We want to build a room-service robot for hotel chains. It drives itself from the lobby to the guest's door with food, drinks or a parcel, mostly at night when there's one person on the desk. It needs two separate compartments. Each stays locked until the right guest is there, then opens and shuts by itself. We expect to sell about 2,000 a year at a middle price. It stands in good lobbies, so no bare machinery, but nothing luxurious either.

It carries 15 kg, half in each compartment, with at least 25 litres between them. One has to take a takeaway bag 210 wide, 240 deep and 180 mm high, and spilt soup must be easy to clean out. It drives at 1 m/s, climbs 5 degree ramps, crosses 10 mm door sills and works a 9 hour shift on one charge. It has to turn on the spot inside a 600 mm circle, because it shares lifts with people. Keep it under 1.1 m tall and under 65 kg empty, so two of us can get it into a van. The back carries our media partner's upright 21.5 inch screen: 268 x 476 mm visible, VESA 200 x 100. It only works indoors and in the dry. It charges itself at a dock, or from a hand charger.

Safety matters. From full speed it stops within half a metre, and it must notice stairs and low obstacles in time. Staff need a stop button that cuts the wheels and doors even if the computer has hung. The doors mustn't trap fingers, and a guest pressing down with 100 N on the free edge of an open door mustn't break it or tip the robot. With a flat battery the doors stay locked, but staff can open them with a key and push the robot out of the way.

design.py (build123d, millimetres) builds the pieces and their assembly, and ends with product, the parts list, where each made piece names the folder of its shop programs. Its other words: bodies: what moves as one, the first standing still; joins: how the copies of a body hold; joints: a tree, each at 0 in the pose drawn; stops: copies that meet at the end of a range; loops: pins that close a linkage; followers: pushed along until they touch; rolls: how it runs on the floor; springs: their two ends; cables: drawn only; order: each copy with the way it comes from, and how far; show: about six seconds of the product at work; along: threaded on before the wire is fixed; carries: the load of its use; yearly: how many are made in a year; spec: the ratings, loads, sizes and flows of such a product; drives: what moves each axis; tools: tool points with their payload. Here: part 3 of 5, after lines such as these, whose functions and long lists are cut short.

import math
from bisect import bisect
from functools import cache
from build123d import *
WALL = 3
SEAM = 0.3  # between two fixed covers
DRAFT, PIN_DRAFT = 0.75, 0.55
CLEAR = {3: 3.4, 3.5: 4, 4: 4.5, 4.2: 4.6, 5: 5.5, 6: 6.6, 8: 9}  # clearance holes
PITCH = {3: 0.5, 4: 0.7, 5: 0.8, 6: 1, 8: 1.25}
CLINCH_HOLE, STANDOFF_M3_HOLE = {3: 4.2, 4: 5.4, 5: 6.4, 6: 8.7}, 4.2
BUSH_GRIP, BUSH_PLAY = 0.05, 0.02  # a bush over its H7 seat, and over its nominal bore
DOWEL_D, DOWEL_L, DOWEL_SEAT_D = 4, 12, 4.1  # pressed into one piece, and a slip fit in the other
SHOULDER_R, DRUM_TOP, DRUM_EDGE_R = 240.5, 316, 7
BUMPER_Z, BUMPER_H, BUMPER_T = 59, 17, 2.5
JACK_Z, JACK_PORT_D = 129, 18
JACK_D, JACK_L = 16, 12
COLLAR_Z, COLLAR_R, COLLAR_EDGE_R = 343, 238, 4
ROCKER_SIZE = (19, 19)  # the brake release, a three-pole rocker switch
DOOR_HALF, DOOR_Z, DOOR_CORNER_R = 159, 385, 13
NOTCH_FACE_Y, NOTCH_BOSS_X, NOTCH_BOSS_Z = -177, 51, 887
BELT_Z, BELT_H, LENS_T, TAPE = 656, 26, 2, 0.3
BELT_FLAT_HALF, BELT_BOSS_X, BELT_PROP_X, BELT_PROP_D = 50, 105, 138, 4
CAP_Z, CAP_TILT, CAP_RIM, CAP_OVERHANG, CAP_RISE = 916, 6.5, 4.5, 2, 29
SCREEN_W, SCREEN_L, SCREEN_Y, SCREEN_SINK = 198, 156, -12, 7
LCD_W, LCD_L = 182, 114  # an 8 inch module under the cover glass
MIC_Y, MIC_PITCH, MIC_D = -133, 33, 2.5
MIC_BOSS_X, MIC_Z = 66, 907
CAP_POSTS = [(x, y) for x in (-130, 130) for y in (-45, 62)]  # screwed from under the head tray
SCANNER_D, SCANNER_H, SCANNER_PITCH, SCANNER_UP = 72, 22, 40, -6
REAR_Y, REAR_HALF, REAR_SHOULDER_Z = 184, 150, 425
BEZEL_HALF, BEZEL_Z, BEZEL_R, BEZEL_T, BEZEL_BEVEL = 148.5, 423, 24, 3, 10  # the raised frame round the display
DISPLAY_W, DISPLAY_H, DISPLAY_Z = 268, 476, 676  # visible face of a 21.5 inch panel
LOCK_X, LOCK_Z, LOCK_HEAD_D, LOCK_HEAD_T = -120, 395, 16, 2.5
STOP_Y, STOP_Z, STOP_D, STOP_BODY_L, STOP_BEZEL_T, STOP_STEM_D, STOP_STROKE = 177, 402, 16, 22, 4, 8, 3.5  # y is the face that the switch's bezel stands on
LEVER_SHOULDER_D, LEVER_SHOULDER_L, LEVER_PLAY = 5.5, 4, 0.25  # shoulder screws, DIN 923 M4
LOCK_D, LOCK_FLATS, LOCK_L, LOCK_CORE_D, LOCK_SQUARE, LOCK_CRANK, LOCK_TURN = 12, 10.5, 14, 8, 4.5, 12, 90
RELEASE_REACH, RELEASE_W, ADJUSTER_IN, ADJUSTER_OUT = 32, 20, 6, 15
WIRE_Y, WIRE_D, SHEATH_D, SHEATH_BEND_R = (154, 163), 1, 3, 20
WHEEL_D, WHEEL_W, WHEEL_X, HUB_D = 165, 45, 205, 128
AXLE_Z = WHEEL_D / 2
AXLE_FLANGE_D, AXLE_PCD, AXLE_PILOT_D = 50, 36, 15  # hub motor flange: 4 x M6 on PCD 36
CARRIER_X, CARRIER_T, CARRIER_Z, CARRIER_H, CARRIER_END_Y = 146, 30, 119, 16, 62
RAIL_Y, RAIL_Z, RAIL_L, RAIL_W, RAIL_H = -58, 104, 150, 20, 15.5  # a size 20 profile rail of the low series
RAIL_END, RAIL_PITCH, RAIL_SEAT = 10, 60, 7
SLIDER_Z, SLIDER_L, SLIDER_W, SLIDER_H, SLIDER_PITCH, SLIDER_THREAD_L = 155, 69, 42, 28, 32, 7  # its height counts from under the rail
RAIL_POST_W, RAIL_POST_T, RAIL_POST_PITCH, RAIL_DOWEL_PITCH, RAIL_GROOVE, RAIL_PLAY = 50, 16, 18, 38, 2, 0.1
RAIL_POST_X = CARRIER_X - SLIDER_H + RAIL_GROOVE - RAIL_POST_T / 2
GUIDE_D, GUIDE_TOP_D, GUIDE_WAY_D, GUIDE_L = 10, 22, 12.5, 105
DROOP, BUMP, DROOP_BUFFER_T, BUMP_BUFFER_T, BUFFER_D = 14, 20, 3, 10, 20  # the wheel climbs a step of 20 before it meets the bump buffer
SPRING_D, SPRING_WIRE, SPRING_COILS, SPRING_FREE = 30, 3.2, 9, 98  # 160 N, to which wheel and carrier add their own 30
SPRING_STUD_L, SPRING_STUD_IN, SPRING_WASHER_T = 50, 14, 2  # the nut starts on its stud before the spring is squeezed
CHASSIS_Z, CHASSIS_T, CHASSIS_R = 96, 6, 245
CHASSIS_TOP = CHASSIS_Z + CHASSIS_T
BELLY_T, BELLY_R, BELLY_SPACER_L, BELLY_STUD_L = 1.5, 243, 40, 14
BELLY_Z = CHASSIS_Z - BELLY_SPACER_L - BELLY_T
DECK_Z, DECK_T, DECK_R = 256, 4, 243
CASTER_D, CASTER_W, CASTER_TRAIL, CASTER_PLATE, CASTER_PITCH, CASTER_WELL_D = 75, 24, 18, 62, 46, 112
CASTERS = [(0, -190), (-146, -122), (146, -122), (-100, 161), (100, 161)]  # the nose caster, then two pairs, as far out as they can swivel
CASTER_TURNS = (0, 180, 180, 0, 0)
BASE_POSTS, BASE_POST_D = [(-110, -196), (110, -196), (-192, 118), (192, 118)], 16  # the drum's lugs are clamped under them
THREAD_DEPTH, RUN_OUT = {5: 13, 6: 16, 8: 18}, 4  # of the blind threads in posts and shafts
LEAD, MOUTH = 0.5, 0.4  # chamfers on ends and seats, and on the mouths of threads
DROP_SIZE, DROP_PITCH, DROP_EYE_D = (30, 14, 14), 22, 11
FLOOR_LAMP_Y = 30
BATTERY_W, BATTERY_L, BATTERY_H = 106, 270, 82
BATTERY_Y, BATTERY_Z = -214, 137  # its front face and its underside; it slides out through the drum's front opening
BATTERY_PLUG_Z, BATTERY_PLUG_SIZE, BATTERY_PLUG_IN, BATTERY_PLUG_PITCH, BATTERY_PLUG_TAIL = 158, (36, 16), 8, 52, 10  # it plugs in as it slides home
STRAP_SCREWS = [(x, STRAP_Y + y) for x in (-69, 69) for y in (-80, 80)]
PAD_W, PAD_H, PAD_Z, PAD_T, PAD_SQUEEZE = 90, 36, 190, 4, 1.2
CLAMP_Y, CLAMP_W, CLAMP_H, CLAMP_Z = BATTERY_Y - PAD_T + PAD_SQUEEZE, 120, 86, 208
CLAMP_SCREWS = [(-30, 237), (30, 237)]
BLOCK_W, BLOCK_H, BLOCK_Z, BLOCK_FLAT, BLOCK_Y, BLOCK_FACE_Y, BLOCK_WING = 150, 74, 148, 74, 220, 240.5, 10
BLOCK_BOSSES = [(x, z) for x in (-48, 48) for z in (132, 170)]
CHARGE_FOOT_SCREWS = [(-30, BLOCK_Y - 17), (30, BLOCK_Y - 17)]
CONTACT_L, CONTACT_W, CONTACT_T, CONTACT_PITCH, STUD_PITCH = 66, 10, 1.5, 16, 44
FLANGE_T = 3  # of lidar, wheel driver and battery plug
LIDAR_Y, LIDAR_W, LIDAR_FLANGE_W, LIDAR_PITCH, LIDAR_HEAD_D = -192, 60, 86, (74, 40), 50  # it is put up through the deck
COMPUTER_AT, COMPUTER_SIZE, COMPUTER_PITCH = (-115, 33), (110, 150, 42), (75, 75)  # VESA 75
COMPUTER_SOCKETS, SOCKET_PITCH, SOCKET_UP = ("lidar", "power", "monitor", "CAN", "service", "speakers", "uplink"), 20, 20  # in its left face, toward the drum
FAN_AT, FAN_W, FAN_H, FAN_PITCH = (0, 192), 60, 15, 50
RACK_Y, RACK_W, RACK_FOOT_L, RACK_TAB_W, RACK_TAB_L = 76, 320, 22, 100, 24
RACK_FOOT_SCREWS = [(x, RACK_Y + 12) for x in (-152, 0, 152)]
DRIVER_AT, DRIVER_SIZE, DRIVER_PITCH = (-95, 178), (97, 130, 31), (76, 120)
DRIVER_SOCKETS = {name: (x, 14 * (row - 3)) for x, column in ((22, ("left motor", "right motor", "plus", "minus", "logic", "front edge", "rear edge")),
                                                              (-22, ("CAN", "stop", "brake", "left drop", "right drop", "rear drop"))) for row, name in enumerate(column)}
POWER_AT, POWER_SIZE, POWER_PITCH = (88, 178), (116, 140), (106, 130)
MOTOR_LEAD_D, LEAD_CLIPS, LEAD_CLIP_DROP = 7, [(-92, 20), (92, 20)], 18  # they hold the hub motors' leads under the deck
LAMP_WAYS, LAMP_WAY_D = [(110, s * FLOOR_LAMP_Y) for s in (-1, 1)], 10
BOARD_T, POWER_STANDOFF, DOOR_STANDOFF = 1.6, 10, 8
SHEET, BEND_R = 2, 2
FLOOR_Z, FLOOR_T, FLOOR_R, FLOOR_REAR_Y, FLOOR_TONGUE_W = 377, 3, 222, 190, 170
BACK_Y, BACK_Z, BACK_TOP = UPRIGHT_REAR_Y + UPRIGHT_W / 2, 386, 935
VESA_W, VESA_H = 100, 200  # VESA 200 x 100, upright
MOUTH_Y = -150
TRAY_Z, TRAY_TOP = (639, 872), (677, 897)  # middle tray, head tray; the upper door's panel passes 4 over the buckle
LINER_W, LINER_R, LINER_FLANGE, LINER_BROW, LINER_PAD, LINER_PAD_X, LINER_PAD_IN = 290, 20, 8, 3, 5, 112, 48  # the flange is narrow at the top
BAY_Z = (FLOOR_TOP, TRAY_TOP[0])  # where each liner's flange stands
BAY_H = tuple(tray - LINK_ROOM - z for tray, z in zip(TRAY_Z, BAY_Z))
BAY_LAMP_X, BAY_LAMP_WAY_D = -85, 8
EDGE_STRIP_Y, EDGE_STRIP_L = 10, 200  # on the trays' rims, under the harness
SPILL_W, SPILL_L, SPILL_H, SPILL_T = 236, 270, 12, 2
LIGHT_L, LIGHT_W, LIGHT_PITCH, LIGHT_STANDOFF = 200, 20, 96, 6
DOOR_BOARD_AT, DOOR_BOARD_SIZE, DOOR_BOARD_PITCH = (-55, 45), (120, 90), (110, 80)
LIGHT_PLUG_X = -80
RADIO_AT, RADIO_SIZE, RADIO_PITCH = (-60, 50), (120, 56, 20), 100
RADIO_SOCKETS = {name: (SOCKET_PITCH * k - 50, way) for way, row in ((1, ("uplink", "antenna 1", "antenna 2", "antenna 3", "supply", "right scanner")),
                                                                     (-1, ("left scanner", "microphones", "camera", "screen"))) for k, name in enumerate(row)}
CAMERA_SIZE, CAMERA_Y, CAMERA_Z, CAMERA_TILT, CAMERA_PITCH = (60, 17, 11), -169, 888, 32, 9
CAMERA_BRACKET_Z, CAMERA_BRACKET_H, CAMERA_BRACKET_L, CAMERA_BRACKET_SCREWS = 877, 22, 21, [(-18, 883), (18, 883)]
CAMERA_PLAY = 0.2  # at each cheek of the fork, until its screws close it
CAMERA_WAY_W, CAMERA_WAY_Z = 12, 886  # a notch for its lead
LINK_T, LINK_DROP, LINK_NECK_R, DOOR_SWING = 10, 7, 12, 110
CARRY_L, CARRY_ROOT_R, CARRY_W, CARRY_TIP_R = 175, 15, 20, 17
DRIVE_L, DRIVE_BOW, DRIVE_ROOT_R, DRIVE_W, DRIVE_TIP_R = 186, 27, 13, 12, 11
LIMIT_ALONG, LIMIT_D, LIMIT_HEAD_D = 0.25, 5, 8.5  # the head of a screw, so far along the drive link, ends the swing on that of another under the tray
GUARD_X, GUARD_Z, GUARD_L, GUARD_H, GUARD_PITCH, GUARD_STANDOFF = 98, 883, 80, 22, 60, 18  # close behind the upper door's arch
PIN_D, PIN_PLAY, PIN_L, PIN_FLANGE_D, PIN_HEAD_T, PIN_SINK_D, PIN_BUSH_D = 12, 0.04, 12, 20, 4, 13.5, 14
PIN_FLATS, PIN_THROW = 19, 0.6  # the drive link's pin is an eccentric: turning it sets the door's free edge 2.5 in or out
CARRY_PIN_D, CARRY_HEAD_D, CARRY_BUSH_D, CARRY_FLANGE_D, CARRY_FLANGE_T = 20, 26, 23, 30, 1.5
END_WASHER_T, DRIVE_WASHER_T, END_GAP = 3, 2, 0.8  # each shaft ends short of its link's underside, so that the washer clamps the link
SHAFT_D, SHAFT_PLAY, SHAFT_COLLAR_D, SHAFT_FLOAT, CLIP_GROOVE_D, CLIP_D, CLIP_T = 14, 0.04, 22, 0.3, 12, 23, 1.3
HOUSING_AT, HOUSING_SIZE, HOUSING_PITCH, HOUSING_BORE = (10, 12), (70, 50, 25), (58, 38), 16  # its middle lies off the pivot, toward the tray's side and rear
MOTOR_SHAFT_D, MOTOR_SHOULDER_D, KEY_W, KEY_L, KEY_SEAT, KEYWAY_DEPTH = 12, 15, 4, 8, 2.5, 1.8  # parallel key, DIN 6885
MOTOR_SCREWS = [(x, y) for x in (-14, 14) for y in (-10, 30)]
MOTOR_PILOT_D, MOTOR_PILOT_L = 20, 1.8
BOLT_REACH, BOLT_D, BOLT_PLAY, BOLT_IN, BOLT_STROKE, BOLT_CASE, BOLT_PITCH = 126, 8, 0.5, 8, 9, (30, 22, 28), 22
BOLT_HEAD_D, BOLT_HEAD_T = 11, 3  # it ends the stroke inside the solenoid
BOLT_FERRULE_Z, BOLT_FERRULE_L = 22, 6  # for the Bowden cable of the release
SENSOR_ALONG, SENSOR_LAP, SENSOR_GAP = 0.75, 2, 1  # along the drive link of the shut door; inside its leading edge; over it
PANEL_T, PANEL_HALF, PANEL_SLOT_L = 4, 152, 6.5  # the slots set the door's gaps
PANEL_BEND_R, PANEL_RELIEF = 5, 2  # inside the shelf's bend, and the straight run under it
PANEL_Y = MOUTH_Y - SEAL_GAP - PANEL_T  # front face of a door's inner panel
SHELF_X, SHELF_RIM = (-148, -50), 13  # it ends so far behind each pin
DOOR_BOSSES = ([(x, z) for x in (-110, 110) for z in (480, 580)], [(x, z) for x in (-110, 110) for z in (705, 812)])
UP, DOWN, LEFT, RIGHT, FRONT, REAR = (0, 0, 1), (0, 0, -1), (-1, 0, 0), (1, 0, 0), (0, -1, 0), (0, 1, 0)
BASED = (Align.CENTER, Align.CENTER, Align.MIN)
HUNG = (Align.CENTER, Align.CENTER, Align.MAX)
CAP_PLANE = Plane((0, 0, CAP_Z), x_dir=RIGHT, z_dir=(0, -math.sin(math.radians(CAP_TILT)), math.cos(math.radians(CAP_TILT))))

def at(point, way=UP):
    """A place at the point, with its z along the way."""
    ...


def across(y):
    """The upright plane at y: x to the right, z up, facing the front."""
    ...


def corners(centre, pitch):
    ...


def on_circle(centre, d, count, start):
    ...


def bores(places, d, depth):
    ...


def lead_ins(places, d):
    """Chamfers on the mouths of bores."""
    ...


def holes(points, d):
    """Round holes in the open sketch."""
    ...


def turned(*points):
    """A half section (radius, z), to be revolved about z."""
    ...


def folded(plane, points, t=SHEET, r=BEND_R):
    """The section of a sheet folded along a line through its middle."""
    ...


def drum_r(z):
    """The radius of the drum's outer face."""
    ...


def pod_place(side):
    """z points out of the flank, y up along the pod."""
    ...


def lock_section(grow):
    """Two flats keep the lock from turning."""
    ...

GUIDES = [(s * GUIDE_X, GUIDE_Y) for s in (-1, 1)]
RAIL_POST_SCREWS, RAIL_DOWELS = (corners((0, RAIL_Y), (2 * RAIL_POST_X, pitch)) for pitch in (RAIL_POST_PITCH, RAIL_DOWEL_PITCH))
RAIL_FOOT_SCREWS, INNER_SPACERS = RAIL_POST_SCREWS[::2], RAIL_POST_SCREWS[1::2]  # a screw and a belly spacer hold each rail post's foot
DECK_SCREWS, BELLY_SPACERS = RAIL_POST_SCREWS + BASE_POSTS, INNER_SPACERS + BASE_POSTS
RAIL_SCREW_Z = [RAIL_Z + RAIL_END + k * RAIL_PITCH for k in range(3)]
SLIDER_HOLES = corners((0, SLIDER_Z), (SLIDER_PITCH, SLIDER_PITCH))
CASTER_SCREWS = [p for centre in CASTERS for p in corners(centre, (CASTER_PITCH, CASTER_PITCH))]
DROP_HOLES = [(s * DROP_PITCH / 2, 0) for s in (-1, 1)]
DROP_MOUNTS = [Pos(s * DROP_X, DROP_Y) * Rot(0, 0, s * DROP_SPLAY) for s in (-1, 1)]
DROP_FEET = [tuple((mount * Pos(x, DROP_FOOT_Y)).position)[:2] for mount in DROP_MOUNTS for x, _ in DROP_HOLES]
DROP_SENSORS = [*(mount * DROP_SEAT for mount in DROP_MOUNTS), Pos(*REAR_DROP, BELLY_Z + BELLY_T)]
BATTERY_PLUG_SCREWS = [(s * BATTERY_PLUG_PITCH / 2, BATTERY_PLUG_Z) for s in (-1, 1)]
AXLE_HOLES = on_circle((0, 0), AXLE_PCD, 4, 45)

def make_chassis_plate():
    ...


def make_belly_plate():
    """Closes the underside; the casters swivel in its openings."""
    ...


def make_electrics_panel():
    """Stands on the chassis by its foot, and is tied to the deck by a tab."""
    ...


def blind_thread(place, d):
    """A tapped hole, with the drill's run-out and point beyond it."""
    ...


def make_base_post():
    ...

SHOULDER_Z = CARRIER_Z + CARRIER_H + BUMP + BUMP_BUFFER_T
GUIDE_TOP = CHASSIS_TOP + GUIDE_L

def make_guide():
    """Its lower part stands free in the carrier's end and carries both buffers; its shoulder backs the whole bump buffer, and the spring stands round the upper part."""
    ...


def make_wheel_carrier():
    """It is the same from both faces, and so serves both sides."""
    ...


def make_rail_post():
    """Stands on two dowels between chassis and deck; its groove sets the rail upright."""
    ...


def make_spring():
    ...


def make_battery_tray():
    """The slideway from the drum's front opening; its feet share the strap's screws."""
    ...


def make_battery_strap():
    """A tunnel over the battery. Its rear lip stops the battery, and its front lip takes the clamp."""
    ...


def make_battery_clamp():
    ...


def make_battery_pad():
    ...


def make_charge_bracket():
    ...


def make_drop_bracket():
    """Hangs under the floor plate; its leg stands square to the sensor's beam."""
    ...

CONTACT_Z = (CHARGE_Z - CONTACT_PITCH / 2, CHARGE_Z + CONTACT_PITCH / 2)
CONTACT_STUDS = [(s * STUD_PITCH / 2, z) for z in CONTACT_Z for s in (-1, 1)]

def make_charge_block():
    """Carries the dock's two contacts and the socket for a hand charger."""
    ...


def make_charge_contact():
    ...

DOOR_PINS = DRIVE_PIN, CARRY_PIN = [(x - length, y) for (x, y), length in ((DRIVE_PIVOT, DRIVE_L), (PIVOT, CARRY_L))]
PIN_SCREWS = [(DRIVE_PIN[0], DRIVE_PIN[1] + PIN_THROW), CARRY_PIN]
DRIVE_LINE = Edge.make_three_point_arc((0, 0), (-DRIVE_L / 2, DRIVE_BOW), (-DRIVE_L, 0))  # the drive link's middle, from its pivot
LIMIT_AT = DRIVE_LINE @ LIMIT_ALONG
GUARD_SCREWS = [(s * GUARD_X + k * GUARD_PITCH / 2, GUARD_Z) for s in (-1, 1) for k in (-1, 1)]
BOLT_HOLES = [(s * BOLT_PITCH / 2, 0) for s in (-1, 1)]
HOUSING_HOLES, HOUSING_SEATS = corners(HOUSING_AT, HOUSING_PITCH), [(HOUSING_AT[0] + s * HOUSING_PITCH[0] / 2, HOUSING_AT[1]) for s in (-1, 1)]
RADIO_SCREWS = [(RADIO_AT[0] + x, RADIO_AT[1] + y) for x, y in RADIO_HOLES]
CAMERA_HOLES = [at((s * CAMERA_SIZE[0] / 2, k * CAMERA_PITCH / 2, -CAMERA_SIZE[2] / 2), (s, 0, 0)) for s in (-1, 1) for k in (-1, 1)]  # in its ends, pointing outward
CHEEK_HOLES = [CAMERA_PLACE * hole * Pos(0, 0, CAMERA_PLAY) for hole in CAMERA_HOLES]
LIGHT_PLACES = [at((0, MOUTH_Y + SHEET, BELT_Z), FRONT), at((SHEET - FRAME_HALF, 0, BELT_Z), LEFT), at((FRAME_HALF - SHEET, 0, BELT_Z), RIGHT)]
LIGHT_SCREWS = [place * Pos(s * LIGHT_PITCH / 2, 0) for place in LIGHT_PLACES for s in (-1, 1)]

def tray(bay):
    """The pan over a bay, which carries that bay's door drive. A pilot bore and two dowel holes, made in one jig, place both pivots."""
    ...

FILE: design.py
def make_middle_tray():
    with BuildPart() as pan:
        add(tray(0))
        bores([at((x, y, TRAY_Z[0])) for x, y in corners(DOOR_BOARD_AT, DOOR_BOARD_PITCH)] + LIGHT_SCREWS, STANDOFF_M3_HOLE, SHEET)
        bores([at((s * BELT_BOSS_X, MOUTH_Y, BELT_Z), REAR) for s in (-1, 1)], CLEAR[3.5], SHEET)
        bores([place * Pos(LIGHT_PLUG_X, 0) for place in LIGHT_PLACES], 14, SHEET)
    return pan.part


def make_head_tray():
    with BuildPart() as pan:
        add(tray(1))
        bores([at((x, y, TRAY_Z[1])) for x, y in CAP_POSTS], CLEAR[4], SHEET)
        bores([at((x, y, TRAY_Z[1])) for x, y in RADIO_SCREWS], CLEAR[3], SHEET)
        bores([at((s * NOTCH_BOSS_X, MOUTH_Y, NOTCH_BOSS_Z), REAR) for s in (-1, 1)], CLEAR[3.5], SHEET)
        bores([at((x, MOUTH_Y, z), REAR) for x, z in CAMERA_BRACKET_SCREWS + GUARD_SCREWS], CLEAR[3], SHEET)
        extrude(camera_way(), amount=SHEET, both=True, mode=Mode.SUBTRACT)
    return pan.part


def camera_way():
    with BuildSketch(across(MOUTH_Y)) as notch:
        with Locations((0, CAMERA_WAY_Z)):
            RectangleRounded(CAMERA_WAY_W, CAMERA_BRACKET_H, 3, align=(Align.CENTER, Align.MIN))
    return notch.sketch


def make_camera_bracket():
    """A fork before the head tray; the holes in its cheeks set the camera's tilt."""
    x, back, front = (CAMERA_SIZE[0] + SHEET) / 2 + CAMERA_PLAY, MOUTH_Y - SHEET / 2, MOUTH_Y - CAMERA_BRACKET_L
    with BuildPart() as bracket:
        extrude(folded(Plane.XY.offset(CAMERA_BRACKET_Z), [(-x, front), (-x, back), (x, back), (x, front)]), amount=CAMERA_BRACKET_H, dir=UP)
        bores(CHEEK_HOLES, CLEAR[3], SHEET)
        bores([at((x, MOUTH_Y, z), FRONT) for x, z in CAMERA_BRACKET_SCREWS], CLINCH_HOLE[3], SHEET)
        extrude(camera_way(), amount=SHEET, both=True, mode=Mode.SUBTRACT)
    return bracket.part


# ================================================================ door linkage
LINK_TOP = tuple(z - LINK_DROP for z in TRAY_Z)
SHELF_Z = tuple(z + CARRY_FLANGE_T - PIN_L for z in LINK_TOP)  # top of a door's shelf, which hangs by its pin on the flange of the carrying link's bush
PANEL_Z = (DOOR_Z + 1, BAY_Z[1] + 6)


def link(line, width, root_r, tip_r, root_bore, tip_bore):
    """A flat bar along the line, with an eye at each end; it points along -x from its pivot."""
    eyes = [(line @ 0, root_r, root_bore), (line @ 1, tip_r, tip_bore)]
    with BuildSketch() as outline:
        trace(line, line_width=width)
        for centre, r, _ in eyes:
            with Locations(centre):
                Circle(r)
        flanks = outline.edges().sort_by(SortBy.LENGTH)[-2:]
        fillet([v for flank in flanks for v in flank.vertices()], LINK_NECK_R)
    with BuildPart() as bar:
        extrude(outline.sketch, amount=LINK_T, dir=UP)
        for centre, _, d in eyes:
            bores([at(centre)], d, LINK_T)
            lead_ins([at(centre + (0, 0, LINK_T), DOWN)], d)
    return bar.part


def make_carrying_link():
    with BuildPart() as bar:
        add(link(Edge.make_line((0, 0), (-CARRY_L, 0)), CARRY_W, CARRY_ROOT_R, CARRY_TIP_R, SHAFT_D, CARRY_BUSH_D))
        bores([at((-BOLT_REACH, 0, 0))], BOLT_D + BOLT_PLAY, LINK_T)
        lead_ins([at((-BOLT_REACH, 0, LINK_T), DOWN)], BOLT_D + BOLT_PLAY)
    return bar.part


def make_drive_link():
    """Keyed on the gearmotor's shaft, and clamped against its shoulder."""
    with BuildPart() as bar:
        add(link(DRIVE_LINE, DRIVE_W, DRIVE_ROOT_R, DRIVE_TIP_R, MOTOR_SHAFT_D, PIN_BUSH_D))
        Box(MOTOR_SHAFT_D / 2 + KEYWAY_DEPTH, KEY_W, LINK_T, align=(Align.MIN, Align.CENTER, Align.MIN), mode=Mode.SUBTRACT)
        bores([at(LIMIT_AT)], LIMIT_D, LINK_T)
    return bar.part


def make_link_guard():
    """Shuts the wedge between the upper door's links and the arch over them."""
    with BuildPart() as guard:
        with BuildSketch():
            RectangleRounded(GUARD_L, GUARD_H, 3)
            holes([(s * GUARD_PITCH / 2, 0) for s in (-1, 1)], STANDOFF_M3_HOLE)
        extrude(amount=SHEET)
    return guard.part


CLIP_Z = LINK_DROP + SHEET + HOUSING_SIZE[2] + 1  # over the link's top face


def link_shaft_profile():
    r, collar, groove, foot, top = (SHAFT_D - SHAFT_PLAY) / 2, SHAFT_COLLAR_D / 2, CLIP_GROOVE_D / 2, END_GAP - LINK_T, CLIP_Z + 5
    thrust = LINK_DROP + SHEET - 1 - SHAFT_FLOAT  # under the lower bush's flange
    return [(0, foot), (r - MOUTH, foot), (r, foot + MOUTH), (r, 0), (collar, 0), (collar, thrust), (r, thrust),
            (r, CLIP_Z), (groove, CLIP_Z), (groove, CLIP_Z + CLIP_T + 0.05), (r, CLIP_Z + CLIP_T + 0.05), (r, top - 0.6), (r - 0.6, top), (0, top)]


def make_link_shaft():
    profile = link_shaft_profile()
    with BuildPart() as shaft:
        revolve(turned(*profile), axis=Axis.Z)
        add(blind_thread(at((0, 0, profile[0][1])), 6), mode=Mode.SUBTRACT)
    return shaft.part


def pin_profile(d, head_d):
    """A headed sleeve, which a countersunk screw draws down on the door's shelf."""
    bore, r, head, sink, top = CLEAR[6] / 2, (d - PIN_PLAY) / 2, head_d / 2, PIN_SINK_D / 2, PIN_L + PIN_HEAD_T
    return [(bore, 0), (r - 0.3, 0), (r, 0.3), (r, PIN_L), (head, PIN_L), (head, top - MOUTH), (head - MOUTH, top), (sink, top), (bore, top - sink + bore)]


def make_door_pin():
    """Its bore lies off the journal's axis. It is turned by its hexagon, and its screw then clamps it."""
    with BuildPart() as pin:
        revolve(turned((0, 0), *pin_profile(PIN_D, PIN_FLATS)[1:4], (0, PIN_L)), axis=Axis.Z)
        with BuildSketch(Plane.XY.offset(PIN_L)):
            RegularPolygon(PIN_FLATS / 2, 6, major_radius=False)
        extrude(amount=PIN_HEAD_T)
        with Locations((0, PIN_THROW, PIN_L + PIN_HEAD_T)):
            CounterSinkHole(CLEAR[6] / 2, PIN_SINK_D / 2, counter_sink_angle=90)
    return pin.part


def make_carrying_pin():
    with BuildPart() as pin:
        revolve(turned(*pin_profile(CARRY_PIN_D, CARRY_HEAD_D)), axis=Axis.Z)
    return pin.part


def make_pivot_housing():
    with BuildPart() as housing:
        with Locations(HOUSING_AT):
            Box(*HOUSING_SIZE, align=BASED)
        bores([at((0, 0, 0))], HOUSING_BORE, HOUSING_SIZE[2])
        lead_ins([at((0, 0, 0)), at((0, 0, HOUSING_SIZE[2]), DOWN)], HOUSING_BORE)
        bores([at((x, y, 0)) for x, y in HOUSING_HOLES], 5, THREAD_DEPTH[5])
        bores([at((x, y, 0)) for x, y in HOUSING_HOLES], 5 - PITCH[5], HOUSING_SIZE[2])
        bores([at((x, y, 0)) for x, y in HOUSING_SEATS], DOWEL_D, HOUSING_SIZE[2])
    return housing.part


def door_panel(bay):
    """A door's inner face: it carries the skin, shuts on the seal, and hangs from the links by its shelf."""
    top, y, shelf = SHELF_Z[bay] - PANEL_T - PANEL_BEND_R - PANEL_RELIEF, PANEL_Y + PANEL_T / 2, SHELF_Z[bay] - PANEL_T / 2
    (left, right), (far, near) = SHELF_X, (pin[1] + SHELF_RIM for pin in DOOR_PINS)
    with BuildPart() as panel:
        with BuildSketch(across(PANEL_Y)):
            with Locations((0, (PANEL_Z[bay] + top) / 2)):
                RectangleRounded(2 * PANEL_HALF, top - PANEL_Z[bay], 4)
            with Locations(*DOOR_BOSSES[bay]):
                SlotOverall(PANEL_SLOT_L, CLEAR[3.5], rotation=90, mode=Mode.SUBTRACT)
        extrude(amount=-PANEL_T)
        extrude(folded(Plane.YZ.offset(left), [(y, top), (y, shelf), (near, shelf)], PANEL_T, PANEL_BEND_R), amount=right - left, dir=RIGHT)
        with BuildSketch(Plane.XY.offset(SHELF_Z[bay])) as tongue:  # slanted, so that the carrying link never closes on its edge
            Polygon((left, near), (right, near), (DRIVE_PIN[0] + SHELF_RIM / 2, far), (left, far), align=None)
            fillet(tongue.vertices().group_by(Axis.Y)[-1], 8)
        extrude(amount=-PANEL_T)
        bores([at((x, y, SHELF_Z[bay]), DOWN) for x, y in PIN_SCREWS], CLINCH_HOLE[6], PANEL_T)
    return panel.part


def make_lower_door_panel():
    return door_panel(0)


def make_upper_door_panel():
    return door_panel(1)

# ================================================================ circuit boards
def board(size, screws):
    with BuildPart() as bare:
        with BuildSketch():
            RectangleRounded(*size, 2)
            holes(screws, 3.2)
        extrude(amount=BOARD_T)
    return bare.part


def make_power_board():
    return board(POWER_SIZE, corners((0, 0), POWER_PITCH))


def make_door_board():
    return board(DOOR_BOARD_SIZE, corners((0, 0), DOOR_BOARD_PITCH))


def make_light_board():
    return board((LIGHT_L, LIGHT_W), [(s * LIGHT_PITCH / 2, 0) for s in (-1, 1)])


# ================================================================ standard parts
def lathed(*points):
    with BuildPart() as part:
        revolve(turned(*points), axis=Axis.Z)
    return part.part


def screw(d, length, head_d, head_h, crown, tip):
    """Its head bears on z = 0; crown is the radius of the head's top, tip the length of the point."""
    with BuildPart() as part:
        revolve(turned((0, -length), (max(d / 2 - tip, 0.1 * d), -length), (d / 2, tip - length), (d / 2, 0), (head_d / 2, 0), (head_d / 2, 0.4 * head_h), (crown, head_h), (0, head_h)), axis=Axis.Z)
        with BuildSketch(Plane.XY.offset(head_h)):
            RegularPolygon(0.3 * d, 6, major_radius=False)
        extrude(amount=-0.55 * head_h, mode=Mode.SUBTRACT)
    return part.part


@cache
def button_screw(d, length):  # ISO 7380
    head_d = {3: 5.7, 4: 7.6, 5: 9.5, 6: 10.5, 8: 14}[d]
    return screw(d, length, head_d, 0.55 * d, 0.42 * d, 0.1 * d)


@cache
def cap_screw(d, length):  # ISO 4762
    head_d = {4: 7, 5: 8.5, 6: 10}[d]
    return screw(d, length, head_d, d, head_d / 2 - 0.3, 0.1 * d)


@cache
def tapping_screw(d, length):
    return screw(d, length, 1.9 * d, 0.83 * d, 0.63 * d, 0.8 * d)


def countersunk_screw(d, length):  # ISO 10642
    return lathed((0, -length), (d / 2, -length), (d / 2, -0.62 * d), (1.12 * d, 0), (0, 0))


def shoulder_screw():  # DIN 923 M4
    """Its shoulder stands on z = 0."""
    r, top = LEVER_SHOULDER_D / 2, LEVER_SHOULDER_L + 2.4
    with BuildPart() as part:
        revolve(turned((0, -6), (2, -6), (2, 0), (r, 0), (r, LEVER_SHOULDER_L), (4.25, LEVER_SHOULDER_L), (4.25, top), (0, top)), axis=Axis.Z)
        with Locations((0, 0, top)):
            Box(9, 1, 1.2, align=HUNG, mode=Mode.SUBTRACT)
    return part.part


def clinch_nut(d):
    """Its body stands on z = 0."""
    body_d, height = {3: (6.3, 1.5), 4: (7.9, 2), 5: (8.7, 2), 6: (11, 4)}[d]
    return lathed((d / 2, -0.9), (CLINCH_HOLE[d] / 2, -0.9), (CLINCH_HOLE[d] / 2, 0), (body_d / 2, 0), (body_d / 2, height), (d / 2, height))


def ring(bore, d, height):
    return lathed((bore / 2, 0), (d / 2, 0), (d / 2, height), (bore / 2, height))


def hex_nut(d, flats, height):
    with BuildPart() as nut:
        with BuildSketch():
            RegularPolygon(flats / 2, 6, major_radius=False)
            Circle(d / 2, mode=Mode.SUBTRACT)
        extrude(amount=height)
    return nut.part


def hex_spacer(d, flats, length, stud):
    """Male at z = 0, female at the far end."""
    with BuildPart() as spacer:
        with BuildSketch():
            RegularPolygon(flats / 2, 6, major_radius=False)
        extrude(amount=length)
        Cylinder(d / 2, stud, align=HUNG)
        bores([at((0, 0, length), DOWN)], d, 2.5 * d)
    return spacer.part


def bush(bore, d, length, flange_d=0, flange_t=1):
    """A plain bush that hangs under z = 0; its flange, if it has one, stands on z = 0."""
    inner, outer = (bore + BUSH_PLAY) / 2, (d + BUSH_GRIP) / 2
    flange = [(flange_d / 2, 0), (flange_d / 2, flange_t), (inner, flange_t)] if flange_d else [(inner, 0)]
    return lathed((inner, -length), (outer, -length), (outer, 0), *flange)


def dowel():  # ISO 2338
    r = DOWEL_D / 2
    return lathed((0, 0), (r - MOUTH, 0), (r, MOUTH), (r, DOWEL_L - MOUTH), (r - MOUTH, DOWEL_L), (0, DOWEL_L))


def lock_nut():  # ISO 7040 M6
    with BuildPart() as nut:
        add(hex_nut(6, 10, 5.2))
        add(Pos(0, 0, 5.2) * ring(6, 9.4, 1.8))
    return nut.part


def parallel_key():  # DIN 6885 B
    with BuildPart() as key:
        Box(KEY_W, KEY_W, KEY_L, align=(Align.MIN, Align.CENTER, Align.MAX))
    return key.part


def edge_strip():
    """It sits on a sheet's rim at z = 0."""
    with BuildPart() as strip:
        with Locations((0, 0, 1)):
            Box(SHEET + 2, EDGE_STRIP_L, 6, align=HUNG)
        Box(SHEET, EDGE_STRIP_L, 6, align=HUNG, mode=Mode.SUBTRACT)
    return strip.part


def lead_clip():
    with BuildPart() as clip:
        Box(19, 19, 3, align=HUNG)
        Box(8, MOTOR_LEAD_D + 4, LEAD_CLIP_DROP + MOTOR_LEAD_D / 2 + 2, align=HUNG)
        bores([at((-4, 0, -LEAD_CLIP_DROP), RIGHT)], MOTOR_LEAD_D + 0.1, 8)
    return clip.part


def grommet(width, sheet, length=0):
    """It lines a round or oblong cable way in a sheet whose underside is z = 0."""
    def outline(grow):
        return SlotOverall(length + 2 * grow, width + 2 * grow) if length else Circle(width / 2 + grow)

    with BuildPart() as lining:
        for z, height, grow in ((-1, 1, 0.6), (0, sheet, 0), (sheet, 1.5, 2)):
            with BuildSketch(Plane.XY.offset(z)):
                outline(grow)
            extrude(amount=height)
        with BuildSketch(Plane.XY.offset(-1)):
            outline(-1.8)
        extrude(amount=sheet + 2.5, mode=Mode.SUBTRACT)
    return lining.part


def e_clip():  # DIN 6799
    with BuildPart() as clip:
        with BuildSketch():
            Circle(CLIP_D / 2)
            Circle(CLIP_GROOVE_D / 2, mode=Mode.SUBTRACT)
            with Locations((CLIP_GROOVE_D / 2, 0)):
                Rectangle(CLIP_GROOVE_D, 0.82 * CLIP_GROOVE_D, mode=Mode.SUBTRACT)
        extrude(amount=CLIP_T)
    return clip.part


# ================================================================ bought units
def tapped(points, d, depth, z=0):
    """The threads of a bought unit that is screwed down from under z."""
    return [{"male": False, "d": d, "pitch": PITCH[d], "from": [x, y, z], "to": [x, y, z + depth]} for x, y in points]


def case(size, screws=(), d=4, depth=10, r=3, sockets=()):
    """A bought unit that stands on z = 0, with its tapped holes and its sockets (place, width)."""
    with BuildPart() as unit:
        with BuildSketch():
            RectangleRounded(size[0], size[1], r)
        extrude(amount=size[2])
        if screws:
            bores([at((x, y, 0)) for x, y in screws], d, depth)
        for place, width in sockets:
            with Locations(place):
                Box(width, 8, 5, align=HUNG, mode=Mode.SUBTRACT)
    return unit.part


def finned(unit, size):
    with BuildPart() as cooled:
        add(unit)
        with Locations((0, 0, size[2])):
            with GridLocations(8, 0, int(size[0] // 8) - 1, 1):
                Box(5, size[1], 8, align=HUNG, mode=Mode.SUBTRACT)
    return cooled.part


HUB_OFFSET = WHEEL_X - CARRIER_X - CARRIER_T  # from the flange to the wheel's middle


def make_hub_stator():
    with BuildPart() as stator:
        revolve(turned((4, -4), (AXLE_PILOT_D / 2 - 0.03, -4), (AXLE_PILOT_D / 2 - 0.03, 0), (AXLE_FLANGE_D / 2, 0), (AXLE_FLANGE_D / 2, 16), (53, 16), (53, 38), (7.5, 38), (7.5, 46), (0, 46), (0, 12), (4, 12)), axis=Axis.Z)
        bores([at((x, y, 0)) for x, y in AXLE_HOLES], 6, 14)
    return stator.part


def make_hub_rotor():
    near, far, rim, bore = HUB_OFFSET - WHEEL_W / 2, HUB_OFFSET + WHEEL_W / 2, HUB_D / 2, AXLE_FLANGE_D / 2 + 0.05
    return lathed((bore, near), (rim, near), (rim, far), (rim - 6, far), (rim - 10, far - 3), (22, far - 3), (18, far), (0, far), (0, 46.05), (7.55, 46.05), (7.55, 39), (53.5, 39), (53.5, 15), (bore, 15))


def make_tyre():
    with BuildPart() as tyre:
        with BuildSketch(Plane.XZ) as section:
            with Locations(((HUB_D + WHEEL_D) / 4, HUB_OFFSET)):
                Rectangle((WHEEL_D - HUB_D) / 2, WHEEL_W)
            fillet(section.vertices().group_by(Axis.X)[-1], 8)
            with Locations(*[(WHEEL_D / 2, HUB_OFFSET + s * 7) for s in (-1, 1)]):
                Rectangle(4, 2.5, mode=Mode.SUBTRACT)
        revolve(axis=Axis.Z)
    return tyre.part


def rail_section(grow):
    """Across the rail, whose underside lies on z = 0; the balls run in its waist."""
    with BuildSketch(Plane.XZ) as section:
        Rectangle(RAIL_W + 2 * grow, RAIL_H + grow, align=(Align.CENTER, Align.MIN))
        holes([(s * RAIL_W / 2, RAIL_H - 6) for s in (-1, 1)], 6 - 2 * grow)
    return section.sketch


def make_rail():
    """It lies on z = 0, and y is the height over the floor."""
    with BuildPart() as rail:
        extrude(Pos(0, RAIL_Z) * rail_section(0), amount=RAIL_L, dir=REAR)
        with Locations(*[(0, z, RAIL_H) for z in RAIL_SCREW_Z]):
            CounterBoreHole(3, 4.75, RAIL_H - RAIL_SEAT)
    return rail.part


def make_rail_slider():
    with BuildPart() as slider:
        with Locations((0, SLIDER_Z, SLIDER_H)):
            Box(SLIDER_W, SLIDER_L - 21, SLIDER_H - 6, align=HUNG)
            with Locations((0, 0, -0.5)):
                Box(SLIDER_W - 1, SLIDER_L, SLIDER_H - 6.5, align=HUNG)
        extrude(rail_section(0.03), amount=DECK_Z, dir=REAR, mode=Mode.SUBTRACT)
        bores([at((x, y, SLIDER_H), DOWN) for x, y in SLIDER_HOLES], 5, SLIDER_THREAD_L)
    return slider.part


def make_caster_plate():
    with BuildPart() as plate:
        with BuildSketch(Plane.XY.offset(CHASSIS_Z)):
            RectangleRounded(CASTER_PLATE, CASTER_PLATE, 6)
            holes(corners((0, 0), (CASTER_PITCH, CASTER_PITCH)), CLEAR[6])
        extrude(amount=-3)
        with Locations((0, 0, CHASSIS_Z - 3)):
            Cylinder(21, 5, align=HUNG)
            Cylinder(6, 14, align=HUNG)
    return plate.part


def make_caster_fork():
    top, inner = CHASSIS_Z - 8, CASTER_W / 2 + 0.5
    with BuildPart() as fork:
        with BuildSketch(Plane.YZ):
            Polygon((15, top - 1), (-15, top - 1), (-CASTER_TRAIL - 9, CASTER_D / 2), (-CASTER_TRAIL + 9, CASTER_D / 2), align=None)
            with Locations((-CASTER_TRAIL, CASTER_D / 2)):
                Circle(9.5)
        extrude(amount=inner + 2.5, both=True)
        Box(2 * inner, 100, 2 * top, mode=Mode.SUBTRACT)
        with Locations((0, 0, top)):
            Cylinder(22, 6, align=HUNG)
        with Locations(at((0, -CASTER_TRAIL, CASTER_D / 2), RIGHT)):
            Cylinder(4, 2 * inner + 8)
        bores([at((0, 0, top), DOWN)], 12.1, 6)
    return fork.part


def make_caster_wheel():
    with BuildPart() as wheel:
        with BuildSketch(Plane.XZ) as section:
            with Locations((4.05, 0)):
                Rectangle(CASTER_D / 2 - 4.05, CASTER_W, align=(Align.MIN, Align.CENTER))
            fillet(section.vertices().group_by(Axis.X)[-1], 7)
        revolve(axis=Axis.Z)
    return wheel.part


def make_battery():
    """Its fuse and its grip lie low in the front face, under the clamp; its socket is in the rear face."""
    with BuildPart() as pack:
        Box(BATTERY_W, BATTERY_L, BATTERY_H, align=(Align.CENTER, Align.MIN, Align.MIN))
        fillet(pack.edges(), 3)
        with Locations(at((0, BATTERY_L, BATTERY_PLUG_Z - BATTERY_Z), REAR)):
            Box(BATTERY_PLUG_SIZE[0] + 0.2, BATTERY_PLUG_SIZE[1] + 0.2, BATTERY_PLUG_IN + 0.5, align=HUNG, mode=Mode.SUBTRACT)
        with Locations(at((0, 0, 9), FRONT)):
            Box(19, 6, 6, align=BASED)
        with BuildSketch(Plane.XY.offset(19)):
            RectangleRounded(80, 40, 8)
            RectangleRounded(70, 30, 4, mode=Mode.SUBTRACT)
        extrude(amount=5)
    return pack.part


def make_battery_plug():
    """Its flange stands on z = 0, and its nose points to the battery."""
    with BuildPart() as plug:
        with BuildSketch():
            RectangleRounded(BATTERY_PLUG_PITCH + 12, BATTERY_PLUG_SIZE[1] + 6, 3)
            holes([(x, 0) for x, _ in BATTERY_PLUG_SCREWS], CLEAR[4])
        extrude(amount=FLANGE_T)
        with BuildSketch(Plane.XY.offset(-BATTERY_PLUG_TAIL)):
            RectangleRounded(*BATTERY_PLUG_SIZE, 3)
        extrude(amount=BATTERY_PLUG_TAIL + RACK_Y - SHEET - BATTERY_Y - BATTERY_L + BATTERY_PLUG_IN)
        chamfer(plug.edges().group_by(Axis.Z)[-1], 2)
    return plug.part


def computer_socket(name):
    return at((-COMPUTER_SIZE[0] / 2, SOCKET_PITCH * (COMPUTER_SOCKETS.index(name) - 3), SOCKET_UP), LEFT)


def driver_socket(name):
    return Pos(*DRIVER_SOCKETS[name], DRIVER_SIZE[2])


def radio_socket(name):
    x, way = RADIO_SOCKETS[name]
    return at((x, way * RADIO_SIZE[1] / 2, RADIO_SIZE[2] / 2), (0, way, 0))


LIDAR_SOCKET = at((-LIDAR_W / 2, 0, DECK_T + SOCKET_UP), LEFT)


def make_wheel_driver():
    with BuildPart() as driver:
        add(case((DRIVER_SIZE[0], DRIVER_PITCH[1] - 12, DRIVER_SIZE[2]), sockets=[(driver_socket(name), 22) for name in DRIVER_SOCKETS]))
        with BuildSketch():
            RectangleRounded(*DRIVER_SIZE[:2], 3)
            holes(corners((0, 0), DRIVER_PITCH), CLEAR[4])
        extrude(amount=FLANGE_T)
    return driver.part


def make_depth_camera():
    """Its face lies on z = 0, with two lenses and a projector."""
    with BuildPart() as camera:
        with BuildSketch():
            RectangleRounded(*CAMERA_SIZE[:2], 1.5)
        extrude(amount=-CAMERA_SIZE[2])
        bores([at((x, 0, 0), DOWN) for x in (-20, 0, 20)], 7, 0.5)
        bores([hole * Rot(180, 0, 0) for hole in CAMERA_HOLES], 3, 6)
    return camera.part


def make_brake_switch():
    """Its bezel stands on z = 0, and two barbs catch behind the panel."""
    width, height = ROCKER_SIZE
    with BuildPart() as switch:
        Box(width, height, 11, align=HUNG)
        Box(width - 4, 7.8, 17, align=HUNG)
        Box(width + 2.3, height + 2, 2, align=BASED)
        with BuildSketch(Plane.YZ):
            Polygon((-8.3, 2), (8.3, 2), (8.3, 5), (0, 3), (-8.3, 2.5), align=None)
            Polygon((-height / 2 - 0.6, -WALL), (-height / 2, -9), (height / 2, -9), (height / 2 + 0.6, -WALL), align=None)
        extrude(amount=width / 2 - 1.5, both=True)
    return switch.part


def make_stop_switch():
    """Its bezel stands on z = 0."""
    bore, floor = STOP_STEM_D / 2 + 0.05, -8 - STOP_STROKE
    return lathed((0, -STOP_BODY_L), (STOP_D / 2, -STOP_BODY_L), (STOP_D / 2, 0), (10.5, 0), (10.5, STOP_BEZEL_T), (bore, STOP_BEZEL_T), (bore, floor), (0, floor))


def make_release_lock():
    """Its head stands on z = 0."""
    head, bore = LOCK_HEAD_D / 2, LOCK_CORE_D / 2 + 0.03
    with BuildPart() as body:
        extrude(lock_section(0), amount=LOCK_L, dir=DOWN)
        bores([at((0, 0, 0), DOWN)], 2 * bore, LOCK_L)
        revolve(turned((bore, 0), (head, 0), (head, 1), (head - 1.5, LOCK_HEAD_T), (bore + 1, LOCK_HEAD_T), (bore + 1, 1), (bore, 1)), axis=Axis.Z)
    return body.part


CRANK_Z = -LOCK_L - 0.1


def make_lock_cylinder():
    """Its square end drives the crank."""
    r = LOCK_CORE_D / 2
    with BuildPart() as core:
        revolve(turned((0, CRANK_Z), (r, CRANK_Z), (r, 1), (r + 1, 1), (r + 1, LOCK_HEAD_T), (0, LOCK_HEAD_T)), axis=Axis.Z)
        with Locations((0, 0, LOCK_HEAD_T)):
            Box(1.4, 6, 10, align=HUNG, mode=Mode.SUBTRACT)
        with Locations((0, 0, CRANK_Z)):
            Box(LOCK_SQUARE, LOCK_SQUARE, SHEET - 0.2, align=HUNG)
        bores([at((0, 0, CRANK_Z - SHEET))], 3, 7)
    return core.part


def make_lock_crank():
    """Its pin has a groove for the loop of each wire."""
    with BuildPart() as crank:
        with BuildSketch(Plane.XY.offset(CRANK_Z)):
            SlotCenterPoint((0, -LOCK_CRANK / 2), (0, 0), LOCK_CORE_D + 2)
            Rectangle(LOCK_SQUARE + 0.05, LOCK_SQUARE + 0.05, mode=Mode.SUBTRACT)
        extrude(amount=-SHEET)
        with Locations((0, -LOCK_CRANK, CRANK_Z)):
            Cylinder(2.5, REAR_Y + CRANK_Z - WIRE_Y[0] + 2.5, align=HUNG)
        add([Pos(0, -LOCK_CRANK, y - REAR_Y - 0.75) * ring(3, 6, 1.5) for y in WIRE_Y], mode=Mode.SUBTRACT)
    return crank.part


def make_cable_adjuster():
    """A hollow screw, with a cup for the sheath."""
    cup = SHEATH_D / 2 + 0.05
    return lathed((0.8, -ADJUSTER_IN + 1), (1.3, -ADJUSTER_IN), (2, -ADJUSTER_IN), (2, ADJUSTER_OUT - 7), (3, ADJUSTER_OUT - 7), (3, ADJUSTER_OUT), (cup, ADJUSTER_OUT), (cup, ADJUSTER_OUT - 5), (0.8, ADJUSTER_OUT - 5))


def make_charge_jack():
    """An M12 T-coded socket, IEC 61076-2-111; its flange stands on z = 0."""
    with BuildPart() as jack:
        revolve(turned((0, -JACK_L), (JACK_D / 2, -JACK_L), (JACK_D / 2, 0), (9.5, 0), (9.5, 3), (7.5, 3), (7.5, 5), (6, 5), (6, -4), (4, -4), (4, 4), (0, 4)), axis=Axis.Z)
        bores([at((x, y, 4), DOWN) for x, y in on_circle((0, 0), 5, 4, 45)], 1.5, 7)
    return jack.part


def make_lidar():
    """Its flange hangs under z = 0."""
    size = (LIDAR_W, LIDAR_W, DRUM_TOP + 1 - DECK_Z)
    with BuildPart() as lidar:
        add(case(size, sockets=[(LIDAR_SOCKET, 14)]))
        with BuildSketch():
            RectangleRounded(LIDAR_FLANGE_W, LIDAR_W, 3)
            holes(corners((0, 0), LIDAR_PITCH), CLEAR[4])
        extrude(amount=-FLANGE_T)
        with Locations((0, 4, size[2])):
            Cone(LIDAR_HEAD_D / 2 - 3, LIDAR_HEAD_D / 2, COLLAR_Z - DRUM_TOP - 3, align=BASED)
    return lidar.part


def make_fan():
    with BuildPart() as fan:
        add(case((FAN_W, FAN_W, FAN_H), corners((0, 0), (FAN_PITCH, FAN_PITCH)), CLEAR[4], FAN_H, 5))
        bores([at((0, 0, 0))], FAN_W - 4, FAN_H)
        Cylinder(13, FAN_H, align=BASED)
        with PolarLocations(20, 7):
            with Locations(Location((0, 0, FAN_H / 2), (35, 0, 0))):
                Box(17, 12, 1)
    return fan.part


def make_bumper_strip():
    """The length on the drum's rear half."""
    top = BUMPER_Z + BUMPER_H
    low, high = drum_r(BUMPER_Z) + 0.05, drum_r(top) + 0.05
    with BuildPart() as strip:
        revolve(turned((low, BUMPER_Z), (low + BUMPER_T - 1, BUMPER_Z), (low + BUMPER_T, BUMPER_Z + 3), (high + BUMPER_T, top - 3), (high + BUMPER_T - 1, top), (high, top)), axis=Axis.Z)
        split(bisect_by=across(SEAM / 2), keep=Keep.BOTTOM)
    return strip.part


def make_gearmotor():
    with BuildPart() as motor:
        with Locations((0, 11, 0)):
            Box(40, 58, 34, align=BASED)
        with Locations(at((0, 40, 17.5), REAR)):
            Cylinder(15.5, 57, align=BASED)
            Cylinder(13, 70, align=BASED)
        Cylinder((MOTOR_PILOT_D - SHAFT_PLAY) / 2, MOTOR_PILOT_L, align=HUNG)
        chamfer(motor.edges().sort_by(Axis.Z)[0], MOUTH)
        bores([at((x, y, 0)) for x, y in MOTOR_SCREWS], 4, 9)
        bores([at((0, 0, -MOTOR_PILOT_L))], MOTOR_SHOULDER_D + 0.06, 28 + MOTOR_PILOT_L)
    return motor.part


MOTOR_SHOULDER_Z, MOTOR_TIP_Z = -SHEET - LINK_DROP, END_GAP - SHEET - LINK_DROP - LINK_T
KEY_PLACE = Pos(MOTOR_SHAFT_D / 2 - KEY_SEAT, 0, MOTOR_SHOULDER_Z - 0.6)


def make_gearmotor_shaft():
    r, shoulder = MOTOR_SHAFT_D / 2 - 0.01, MOTOR_SHOULDER_D / 2
    with BuildPart() as shaft:
        revolve(turned((0, MOTOR_TIP_Z), (r - MOUTH, MOTOR_TIP_Z), (r, MOTOR_TIP_Z + MOUTH), (r, MOTOR_SHOULDER_Z), (shoulder, MOTOR_SHOULDER_Z), (shoulder, 28), (0, 28)), axis=Axis.Z)
        add(KEY_PLACE * parallel_key(), mode=Mode.SUBTRACT)
        bores([at((0, 0, MOTOR_TIP_Z))], 4, 10)
    return shaft.part


BOLT_TIP_Z, BOLT_HEAD_Z = -SHEET - LINK_DROP - BOLT_IN, BOLT_CASE[2] - 2 * BOLT_HEAD_T - BOLT_STROKE
BOLT_FERRULE = at((0, BOLT_CASE[1] / 2, BOLT_FERRULE_Z), REAR)


def make_bolt_solenoid():
    """The release's wire enters by the ferrule, and lifts the bolt by a lever inside, which the solenoid leaves behind."""
    with BuildPart() as solenoid:
        add(case(BOLT_CASE, BOLT_HOLES, 3, 6, 1))
        add(BOLT_FERRULE * ring(SHEATH_D + 0.1, 2 * SHEATH_D, BOLT_FERRULE_L))
        bores([at((0, 0, 0))], BOLT_D + 0.1, BOLT_HEAD_Z)
        bores([at((0, 0, BOLT_HEAD_Z))], BOLT_HEAD_D + 0.2, BOLT_HEAD_T + BOLT_STROKE)
    return solenoid.part


def make_door_bolt():
    """Bevelled toward the front, so that a closing link lifts it."""
    with BuildPart() as bolt:
        with Locations((0, 0, BOLT_HEAD_Z)):
            Cylinder(BOLT_D / 2, BOLT_HEAD_Z - BOLT_TIP_Z, align=HUNG)
            Cylinder(BOLT_HEAD_D / 2, BOLT_HEAD_T, align=BASED)
        split(bisect_by=Plane((0, BOLT_D / 2, BOLT_TIP_Z - 0.5), z_dir=(0, 9, 8)), keep=Keep.TOP)
    return bolt.part


SENSOR_TIP = SENSOR_GAP - LINK_DROP - SHEET


def make_door_sensor():
    with BuildPart() as sensor:
        revolve(turned((0, SENSOR_TIP), (4, SENSOR_TIP), (4, 18), (2, 22), (0, 22)), axis=Axis.Z)
        with BuildSketch():
            RegularPolygon(6.5, 6, major_radius=False)
        extrude(amount=4)
    return sensor.part


def make_scanner():
    with BuildPart() as scanner:
        Cylinder(SCANNER_D / 2, SCANNER_H, align=BASED)
        chamfer(scanner.edges().sort_by(Axis.Z)[-1], 1.5)
        bores([at((s * SCANNER_PITCH / 2, 0, 0)) for s in (-1, 1)], 3, 8)
    return scanner.part


def make_display():
    """Its back stands on z = 0."""
    depth = REAR_Y + BEZEL_T - WALL - SEAM - BACK_Y - SHEET
    with BuildPart() as display:
        add(case((VESA_W + 40, VESA_H + 60, depth - 1), corners((0, 0), (VESA_W, VESA_H)), sockets=[(at((48, VESA_H / 2 + 30, 12), REAR), 16)]))
        with BuildSketch(Plane.XY.offset(depth)):
            RectangleRounded(DISPLAY_W + 14, DISPLAY_H + 14, 14)
        extrude(amount=-12)
        with Locations((0, 0, depth)):
            Box(DISPLAY_W - 3, DISPLAY_H - 3, 2, align=BASED)
    return display.part


def make_touch_screen():
    with BuildPart() as screen:
        add(case((SCREEN_W, SCREEN_L, 2), r=4.5))
        Box(LCD_W, LCD_L, 6, align=HUNG)
        with Locations((-30, 0, -6)):
            Box(90, 60, 4, align=HUNG)
    return screen.part


def make_microphone_bar():
    with BuildPart() as bar:
        with BuildSketch():
            RectangleRounded(2 * MIC_BOSS_X + 12, 14, 2)
            holes([(s * MIC_BOSS_X, 0) for s in (-1, 1)], CLEAR[3.5])
        extrude(amount=-2.5)
        with GridLocations(MIC_PITCH, 0, 4, 1):
            Cylinder(3, 6, align=BASED)
    return bar.part


# ================================================================ assembly
FORKS = [Pos(x, y) * Rot(0, 0, turn) for (x, y), turn in zip(CASTERS, CASTER_TURNS)]
CASTER_AXLES = [at((fork * Pos(0, -CASTER_TRAIL, CASTER_D / 2)).position, RIGHT) for fork in FORKS]
HUBS = [Rot(0, 0, turn) * at((CARRIER_X + CARRIER_T, 0, AXLE_Z), RIGHT) for turn in (180, 0)]  # left, right
CARRIERS = [at((x, 0, AXLE_Z), RIGHT) for x in (-CARRIER_X, CARRIER_X + CARRIER_T)]
RAIL_POSTS = [Pos(s * RAIL_POST_X, RAIL_Y, CHASSIS_TOP) * Rot(0, 0, turn) for s, turn in ((-1, 180), (1, 0))]
RAILS = [place * at((RAIL_POST_T / 2 - RAIL_GROOVE, 0, -CHASSIS_TOP), RIGHT) for place in RAIL_POSTS]
POWER_PLACE = at((POWER_AT[0], RACK_Y - SHEET + POWER_STANDOFF, POWER_AT[1]), REAR)
DRIVER_PLACE = at((DRIVER_AT[0], RACK_Y, DRIVER_AT[1]), REAR)
PODS = [pod_place(side).location for side in (-1, 1)]
TRAY_FACE = tuple(z + SHEET for z in TRAY_Z)
SPILL_PLACES = [Pos(0, MOUTH_Y, z + LINER_FLANGE + WALL) * Rot(DRAFT, 0, 0) * Pos(0, SPILL_L / 2 + 8, 0) for z in BAY_Z]
BAY_LAMPS = [Pos(BAY_LAMP_X, MOUTH_Y, z + h - LINER_BROW - WALL) * Rot(-DRAFT, 0, 0) * at((0, 150, 0), DOWN) for z, h in zip(BAY_Z, BAY_H)]
ANTENNAS = [CAP_PLANE.location * at((x, 102, CAP_RISE - WALL), DOWN) for x in (-66, 0, 66)]
PANEL_BACK = PANEL_Y + PANEL_T


def level(points, z, way=UP):
    return [at((x, y, z), way) for x, y in points]


def upright_at(points, y, way):
    return [at((x, y, z), way) for x, z in points]


def copies(piece, places):
    return [place * piece for place in places]


if __name__ == "__main__":
    shaft_bush = bush(SHAFT_D, HOUSING_BORE, 11, 22)
    assembly = Compound(children=[
        # running gear
        Pos(0, 0, CHASSIS_Z) * make_chassis_plate(),  # Chassis plate-1
        *copies(make_caster_plate(), level(CASTERS, 0)),  # Caster plate
        *copies(make_caster_fork(), FORKS),  # Caster fork
        *copies(make_caster_wheel(), CASTER_AXLES),  # Caster wheel
        *copies(button_screw(6, 8), level(CASTER_SCREWS, CHASSIS_Z - 3, DOWN)),  # Caster screw
        *copies(dowel(), level(RAIL_DOWELS, CHASSIS_Z)),  # Post dowel
        *copies(make_rail_post(), RAIL_POSTS),  # Rail post
        *copies(button_screw(6, 16), level(RAIL_FOOT_SCREWS, CHASSIS_Z, DOWN)),  # Post screw
        *copies(make_rail(), RAILS),  # Rail
        *copies(make_rail_slider(), RAILS),  # Rail slider
        *copies(cap_screw(5, 16), [rail * Pos(0, z, RAIL_SEAT) for rail in RAILS for z in RAIL_SCREW_Z]),  # Rail screw
        *copies(make_wheel_carrier(), CARRIERS),  # Wheel carrier
        *copies(button_screw(5, 35), [rail * Pos(x, y, SLIDER_H + CARRIER_T) for rail in RAILS for x, y in SLIDER_HOLES]),  # Slider screw
        *copies(make_hub_stator(), HUBS),  # Hub stator
        *copies(make_hub_rotor(), HUBS),  # Hub rotor
        *copies(make_tyre(), HUBS),  # Tyre
        *copies(cap_screw(6, 40), [hub * at((x, y, -CARRIER_T), DOWN) for hub in HUBS for x, y in AXLE_HOLES]),  # Axle screw
        *copies(make_guide(), level(GUIDES, CHASSIS_TOP)),  # Guide
        *copies(ring(GUIDE_D - 0.5, BUFFER_D, DROOP_BUFFER_T), level(GUIDES, CHASSIS_TOP)),  # Droop buffer
        *copies(ring(GUIDE_D - 0.5, BUFFER_D, BUMP_BUFFER_T), level(GUIDES, SHOULDER_Z, DOWN)),  # Bump buffer
        *copies(make_spring(), level(GUIDES, CARRIER_Z + CARRIER_H)),  # Spring
        *copies(lathed((0, -SPRING_STUD_L), (3, -SPRING_STUD_L), (3, 0), (0, 0)), level(GUIDES, GUIDE_TOP - SPRING_STUD_IN + SPRING_STUD_L)),  # Spring stud
        *copies(ring(6.4, SPRING_D, SPRING_WASHER_T), level(GUIDES, GUIDE_TOP)),  # Spring washer
        *copies(lock_nut(), level(GUIDES, GUIDE_TOP + SPRING_WASHER_T)),  # Spring nut
        *copies(button_screw(6, 16), level(GUIDES, CHASSIS_Z, DOWN)),  # Guide screw
        *copies(make_base_post(), level(BASE_POSTS, CHASSIS_TOP)),  # Base post
        *copies(hex_spacer(6, 10, BELLY_SPACER_L, BELLY_STUD_L), level(BELLY_SPACERS, CHASSIS_Z, DOWN)),  # Belly spacer
        Pos(0, 0, BELLY_Z) * make_belly_plate(),  # Belly plate-1
        *copies(button_screw(6, 10), level(INNER_SPACERS, BELLY_Z, DOWN)),  # Belly screw
        *copies(case(DROP_SIZE, DROP_HOLES, 3, 7, 2), DROP_SENSORS),  # Drop sensor
        *copies(button_screw(3, 6), [place * at((x, y, -t), DOWN) for place, t in zip(DROP_SENSORS, (SHEET, SHEET, BELLY_T)) for x, y in DROP_HOLES]),  # Drop sensor screw
        *copies(make_drop_bracket(), DROP_MOUNTS),  # Drop bracket
        *copies(button_screw(4, 8), level(DROP_FEET, FLOOR_Z - SHEET, DOWN)),  # Drop bracket screw
        *copies(case((200, 10, 3), r=1), level([(0, s * FLOOR_LAMP_Y) for s in (-1, 1)], BELLY_Z, DOWN)),  # Floor lamp
        *copies(grommet(LAMP_WAY_D, BELLY_T), level(LAMP_WAYS, BELLY_Z)),  # Belly grommet
        # supply
        Pos(0, 0, CHASSIS_TOP) * make_battery_tray(),  # Battery tray-1
        Pos(0, 0, CHASSIS_TOP + SHEET) * make_battery_strap(),  # Battery strap-1

        *copies(button_screw(5, 10), level(STRAP_SCREWS, CHASSIS_TOP + 2 * SHEET)),  # Strap screw
        *copies(clinch_nut(5), upright_at(CLAMP_SCREWS, CLAMP_Y + SHEET, REAR)),  # Strap clinch nut
        Pos(0, BATTERY_Y, BATTERY_Z) * make_battery(),  # Battery-1
        at((0, CLAMP_Y, CLAMP_Z), FRONT) * make_battery_clamp(),  # Battery clamp-1
        at((0, CLAMP_Y, PAD_Z), REAR) * make_battery_pad(),  # Battery pad-1
        *copies(button_screw(5, 8), upright_at(CLAMP_SCREWS, CLAMP_Y - SHEET, FRONT)),  # Clamp screw
        Pos(0, BLOCK_Y, CHASSIS_TOP) * make_charge_bracket(),  # Charge bracket-1
        *copies(button_screw(4, 8), level(CHARGE_FOOT_SCREWS, CHASSIS_TOP + SHEET)),  # Charge bracket screw
        make_charge_block(),  # Charge block-1
        *copies(tapping_screw(3.5, 13), upright_at(BLOCK_BOSSES, BLOCK_Y - SHEET, FRONT)),  # Charge block screw
        *copies(make_charge_contact(), upright_at([(0, z) for z in CONTACT_Z], BLOCK_FACE_Y, REAR)),  # Charge contact
        *copies(lathed((0, 0), (1.5, 0), (1.5, 10), (0, 10)), upright_at(CONTACT_STUDS, BLOCK_FACE_Y + CONTACT_T, FRONT)),  # Contact stud
        *copies(hex_nut(3, 5.5, 2.4), upright_at(CONTACT_STUDS, BLOCK_FACE_Y - WALL, FRONT)),  # Contact nut
        *copies(hex_nut(3, 5.5, 2.4), upright_at(CONTACT_STUDS[::3], BLOCK_FACE_Y - WALL - 2.4, FRONT)),  # Lug nut
        at((0, BLOCK_FACE_Y, JACK_Z), REAR) * make_charge_jack(),  # Charge jack-1
        at((0, BLOCK_FACE_Y - WALL, JACK_Z), FRONT) * hex_nut(JACK_D, 19, 3),  # Jack nut-1
        # electrics panel
        make_electrics_panel(),  # Electrics panel-1
        *copies(button_screw(5, 8), level(RACK_FOOT_SCREWS, CHASSIS_TOP + SHEET)),  # Panel foot screw
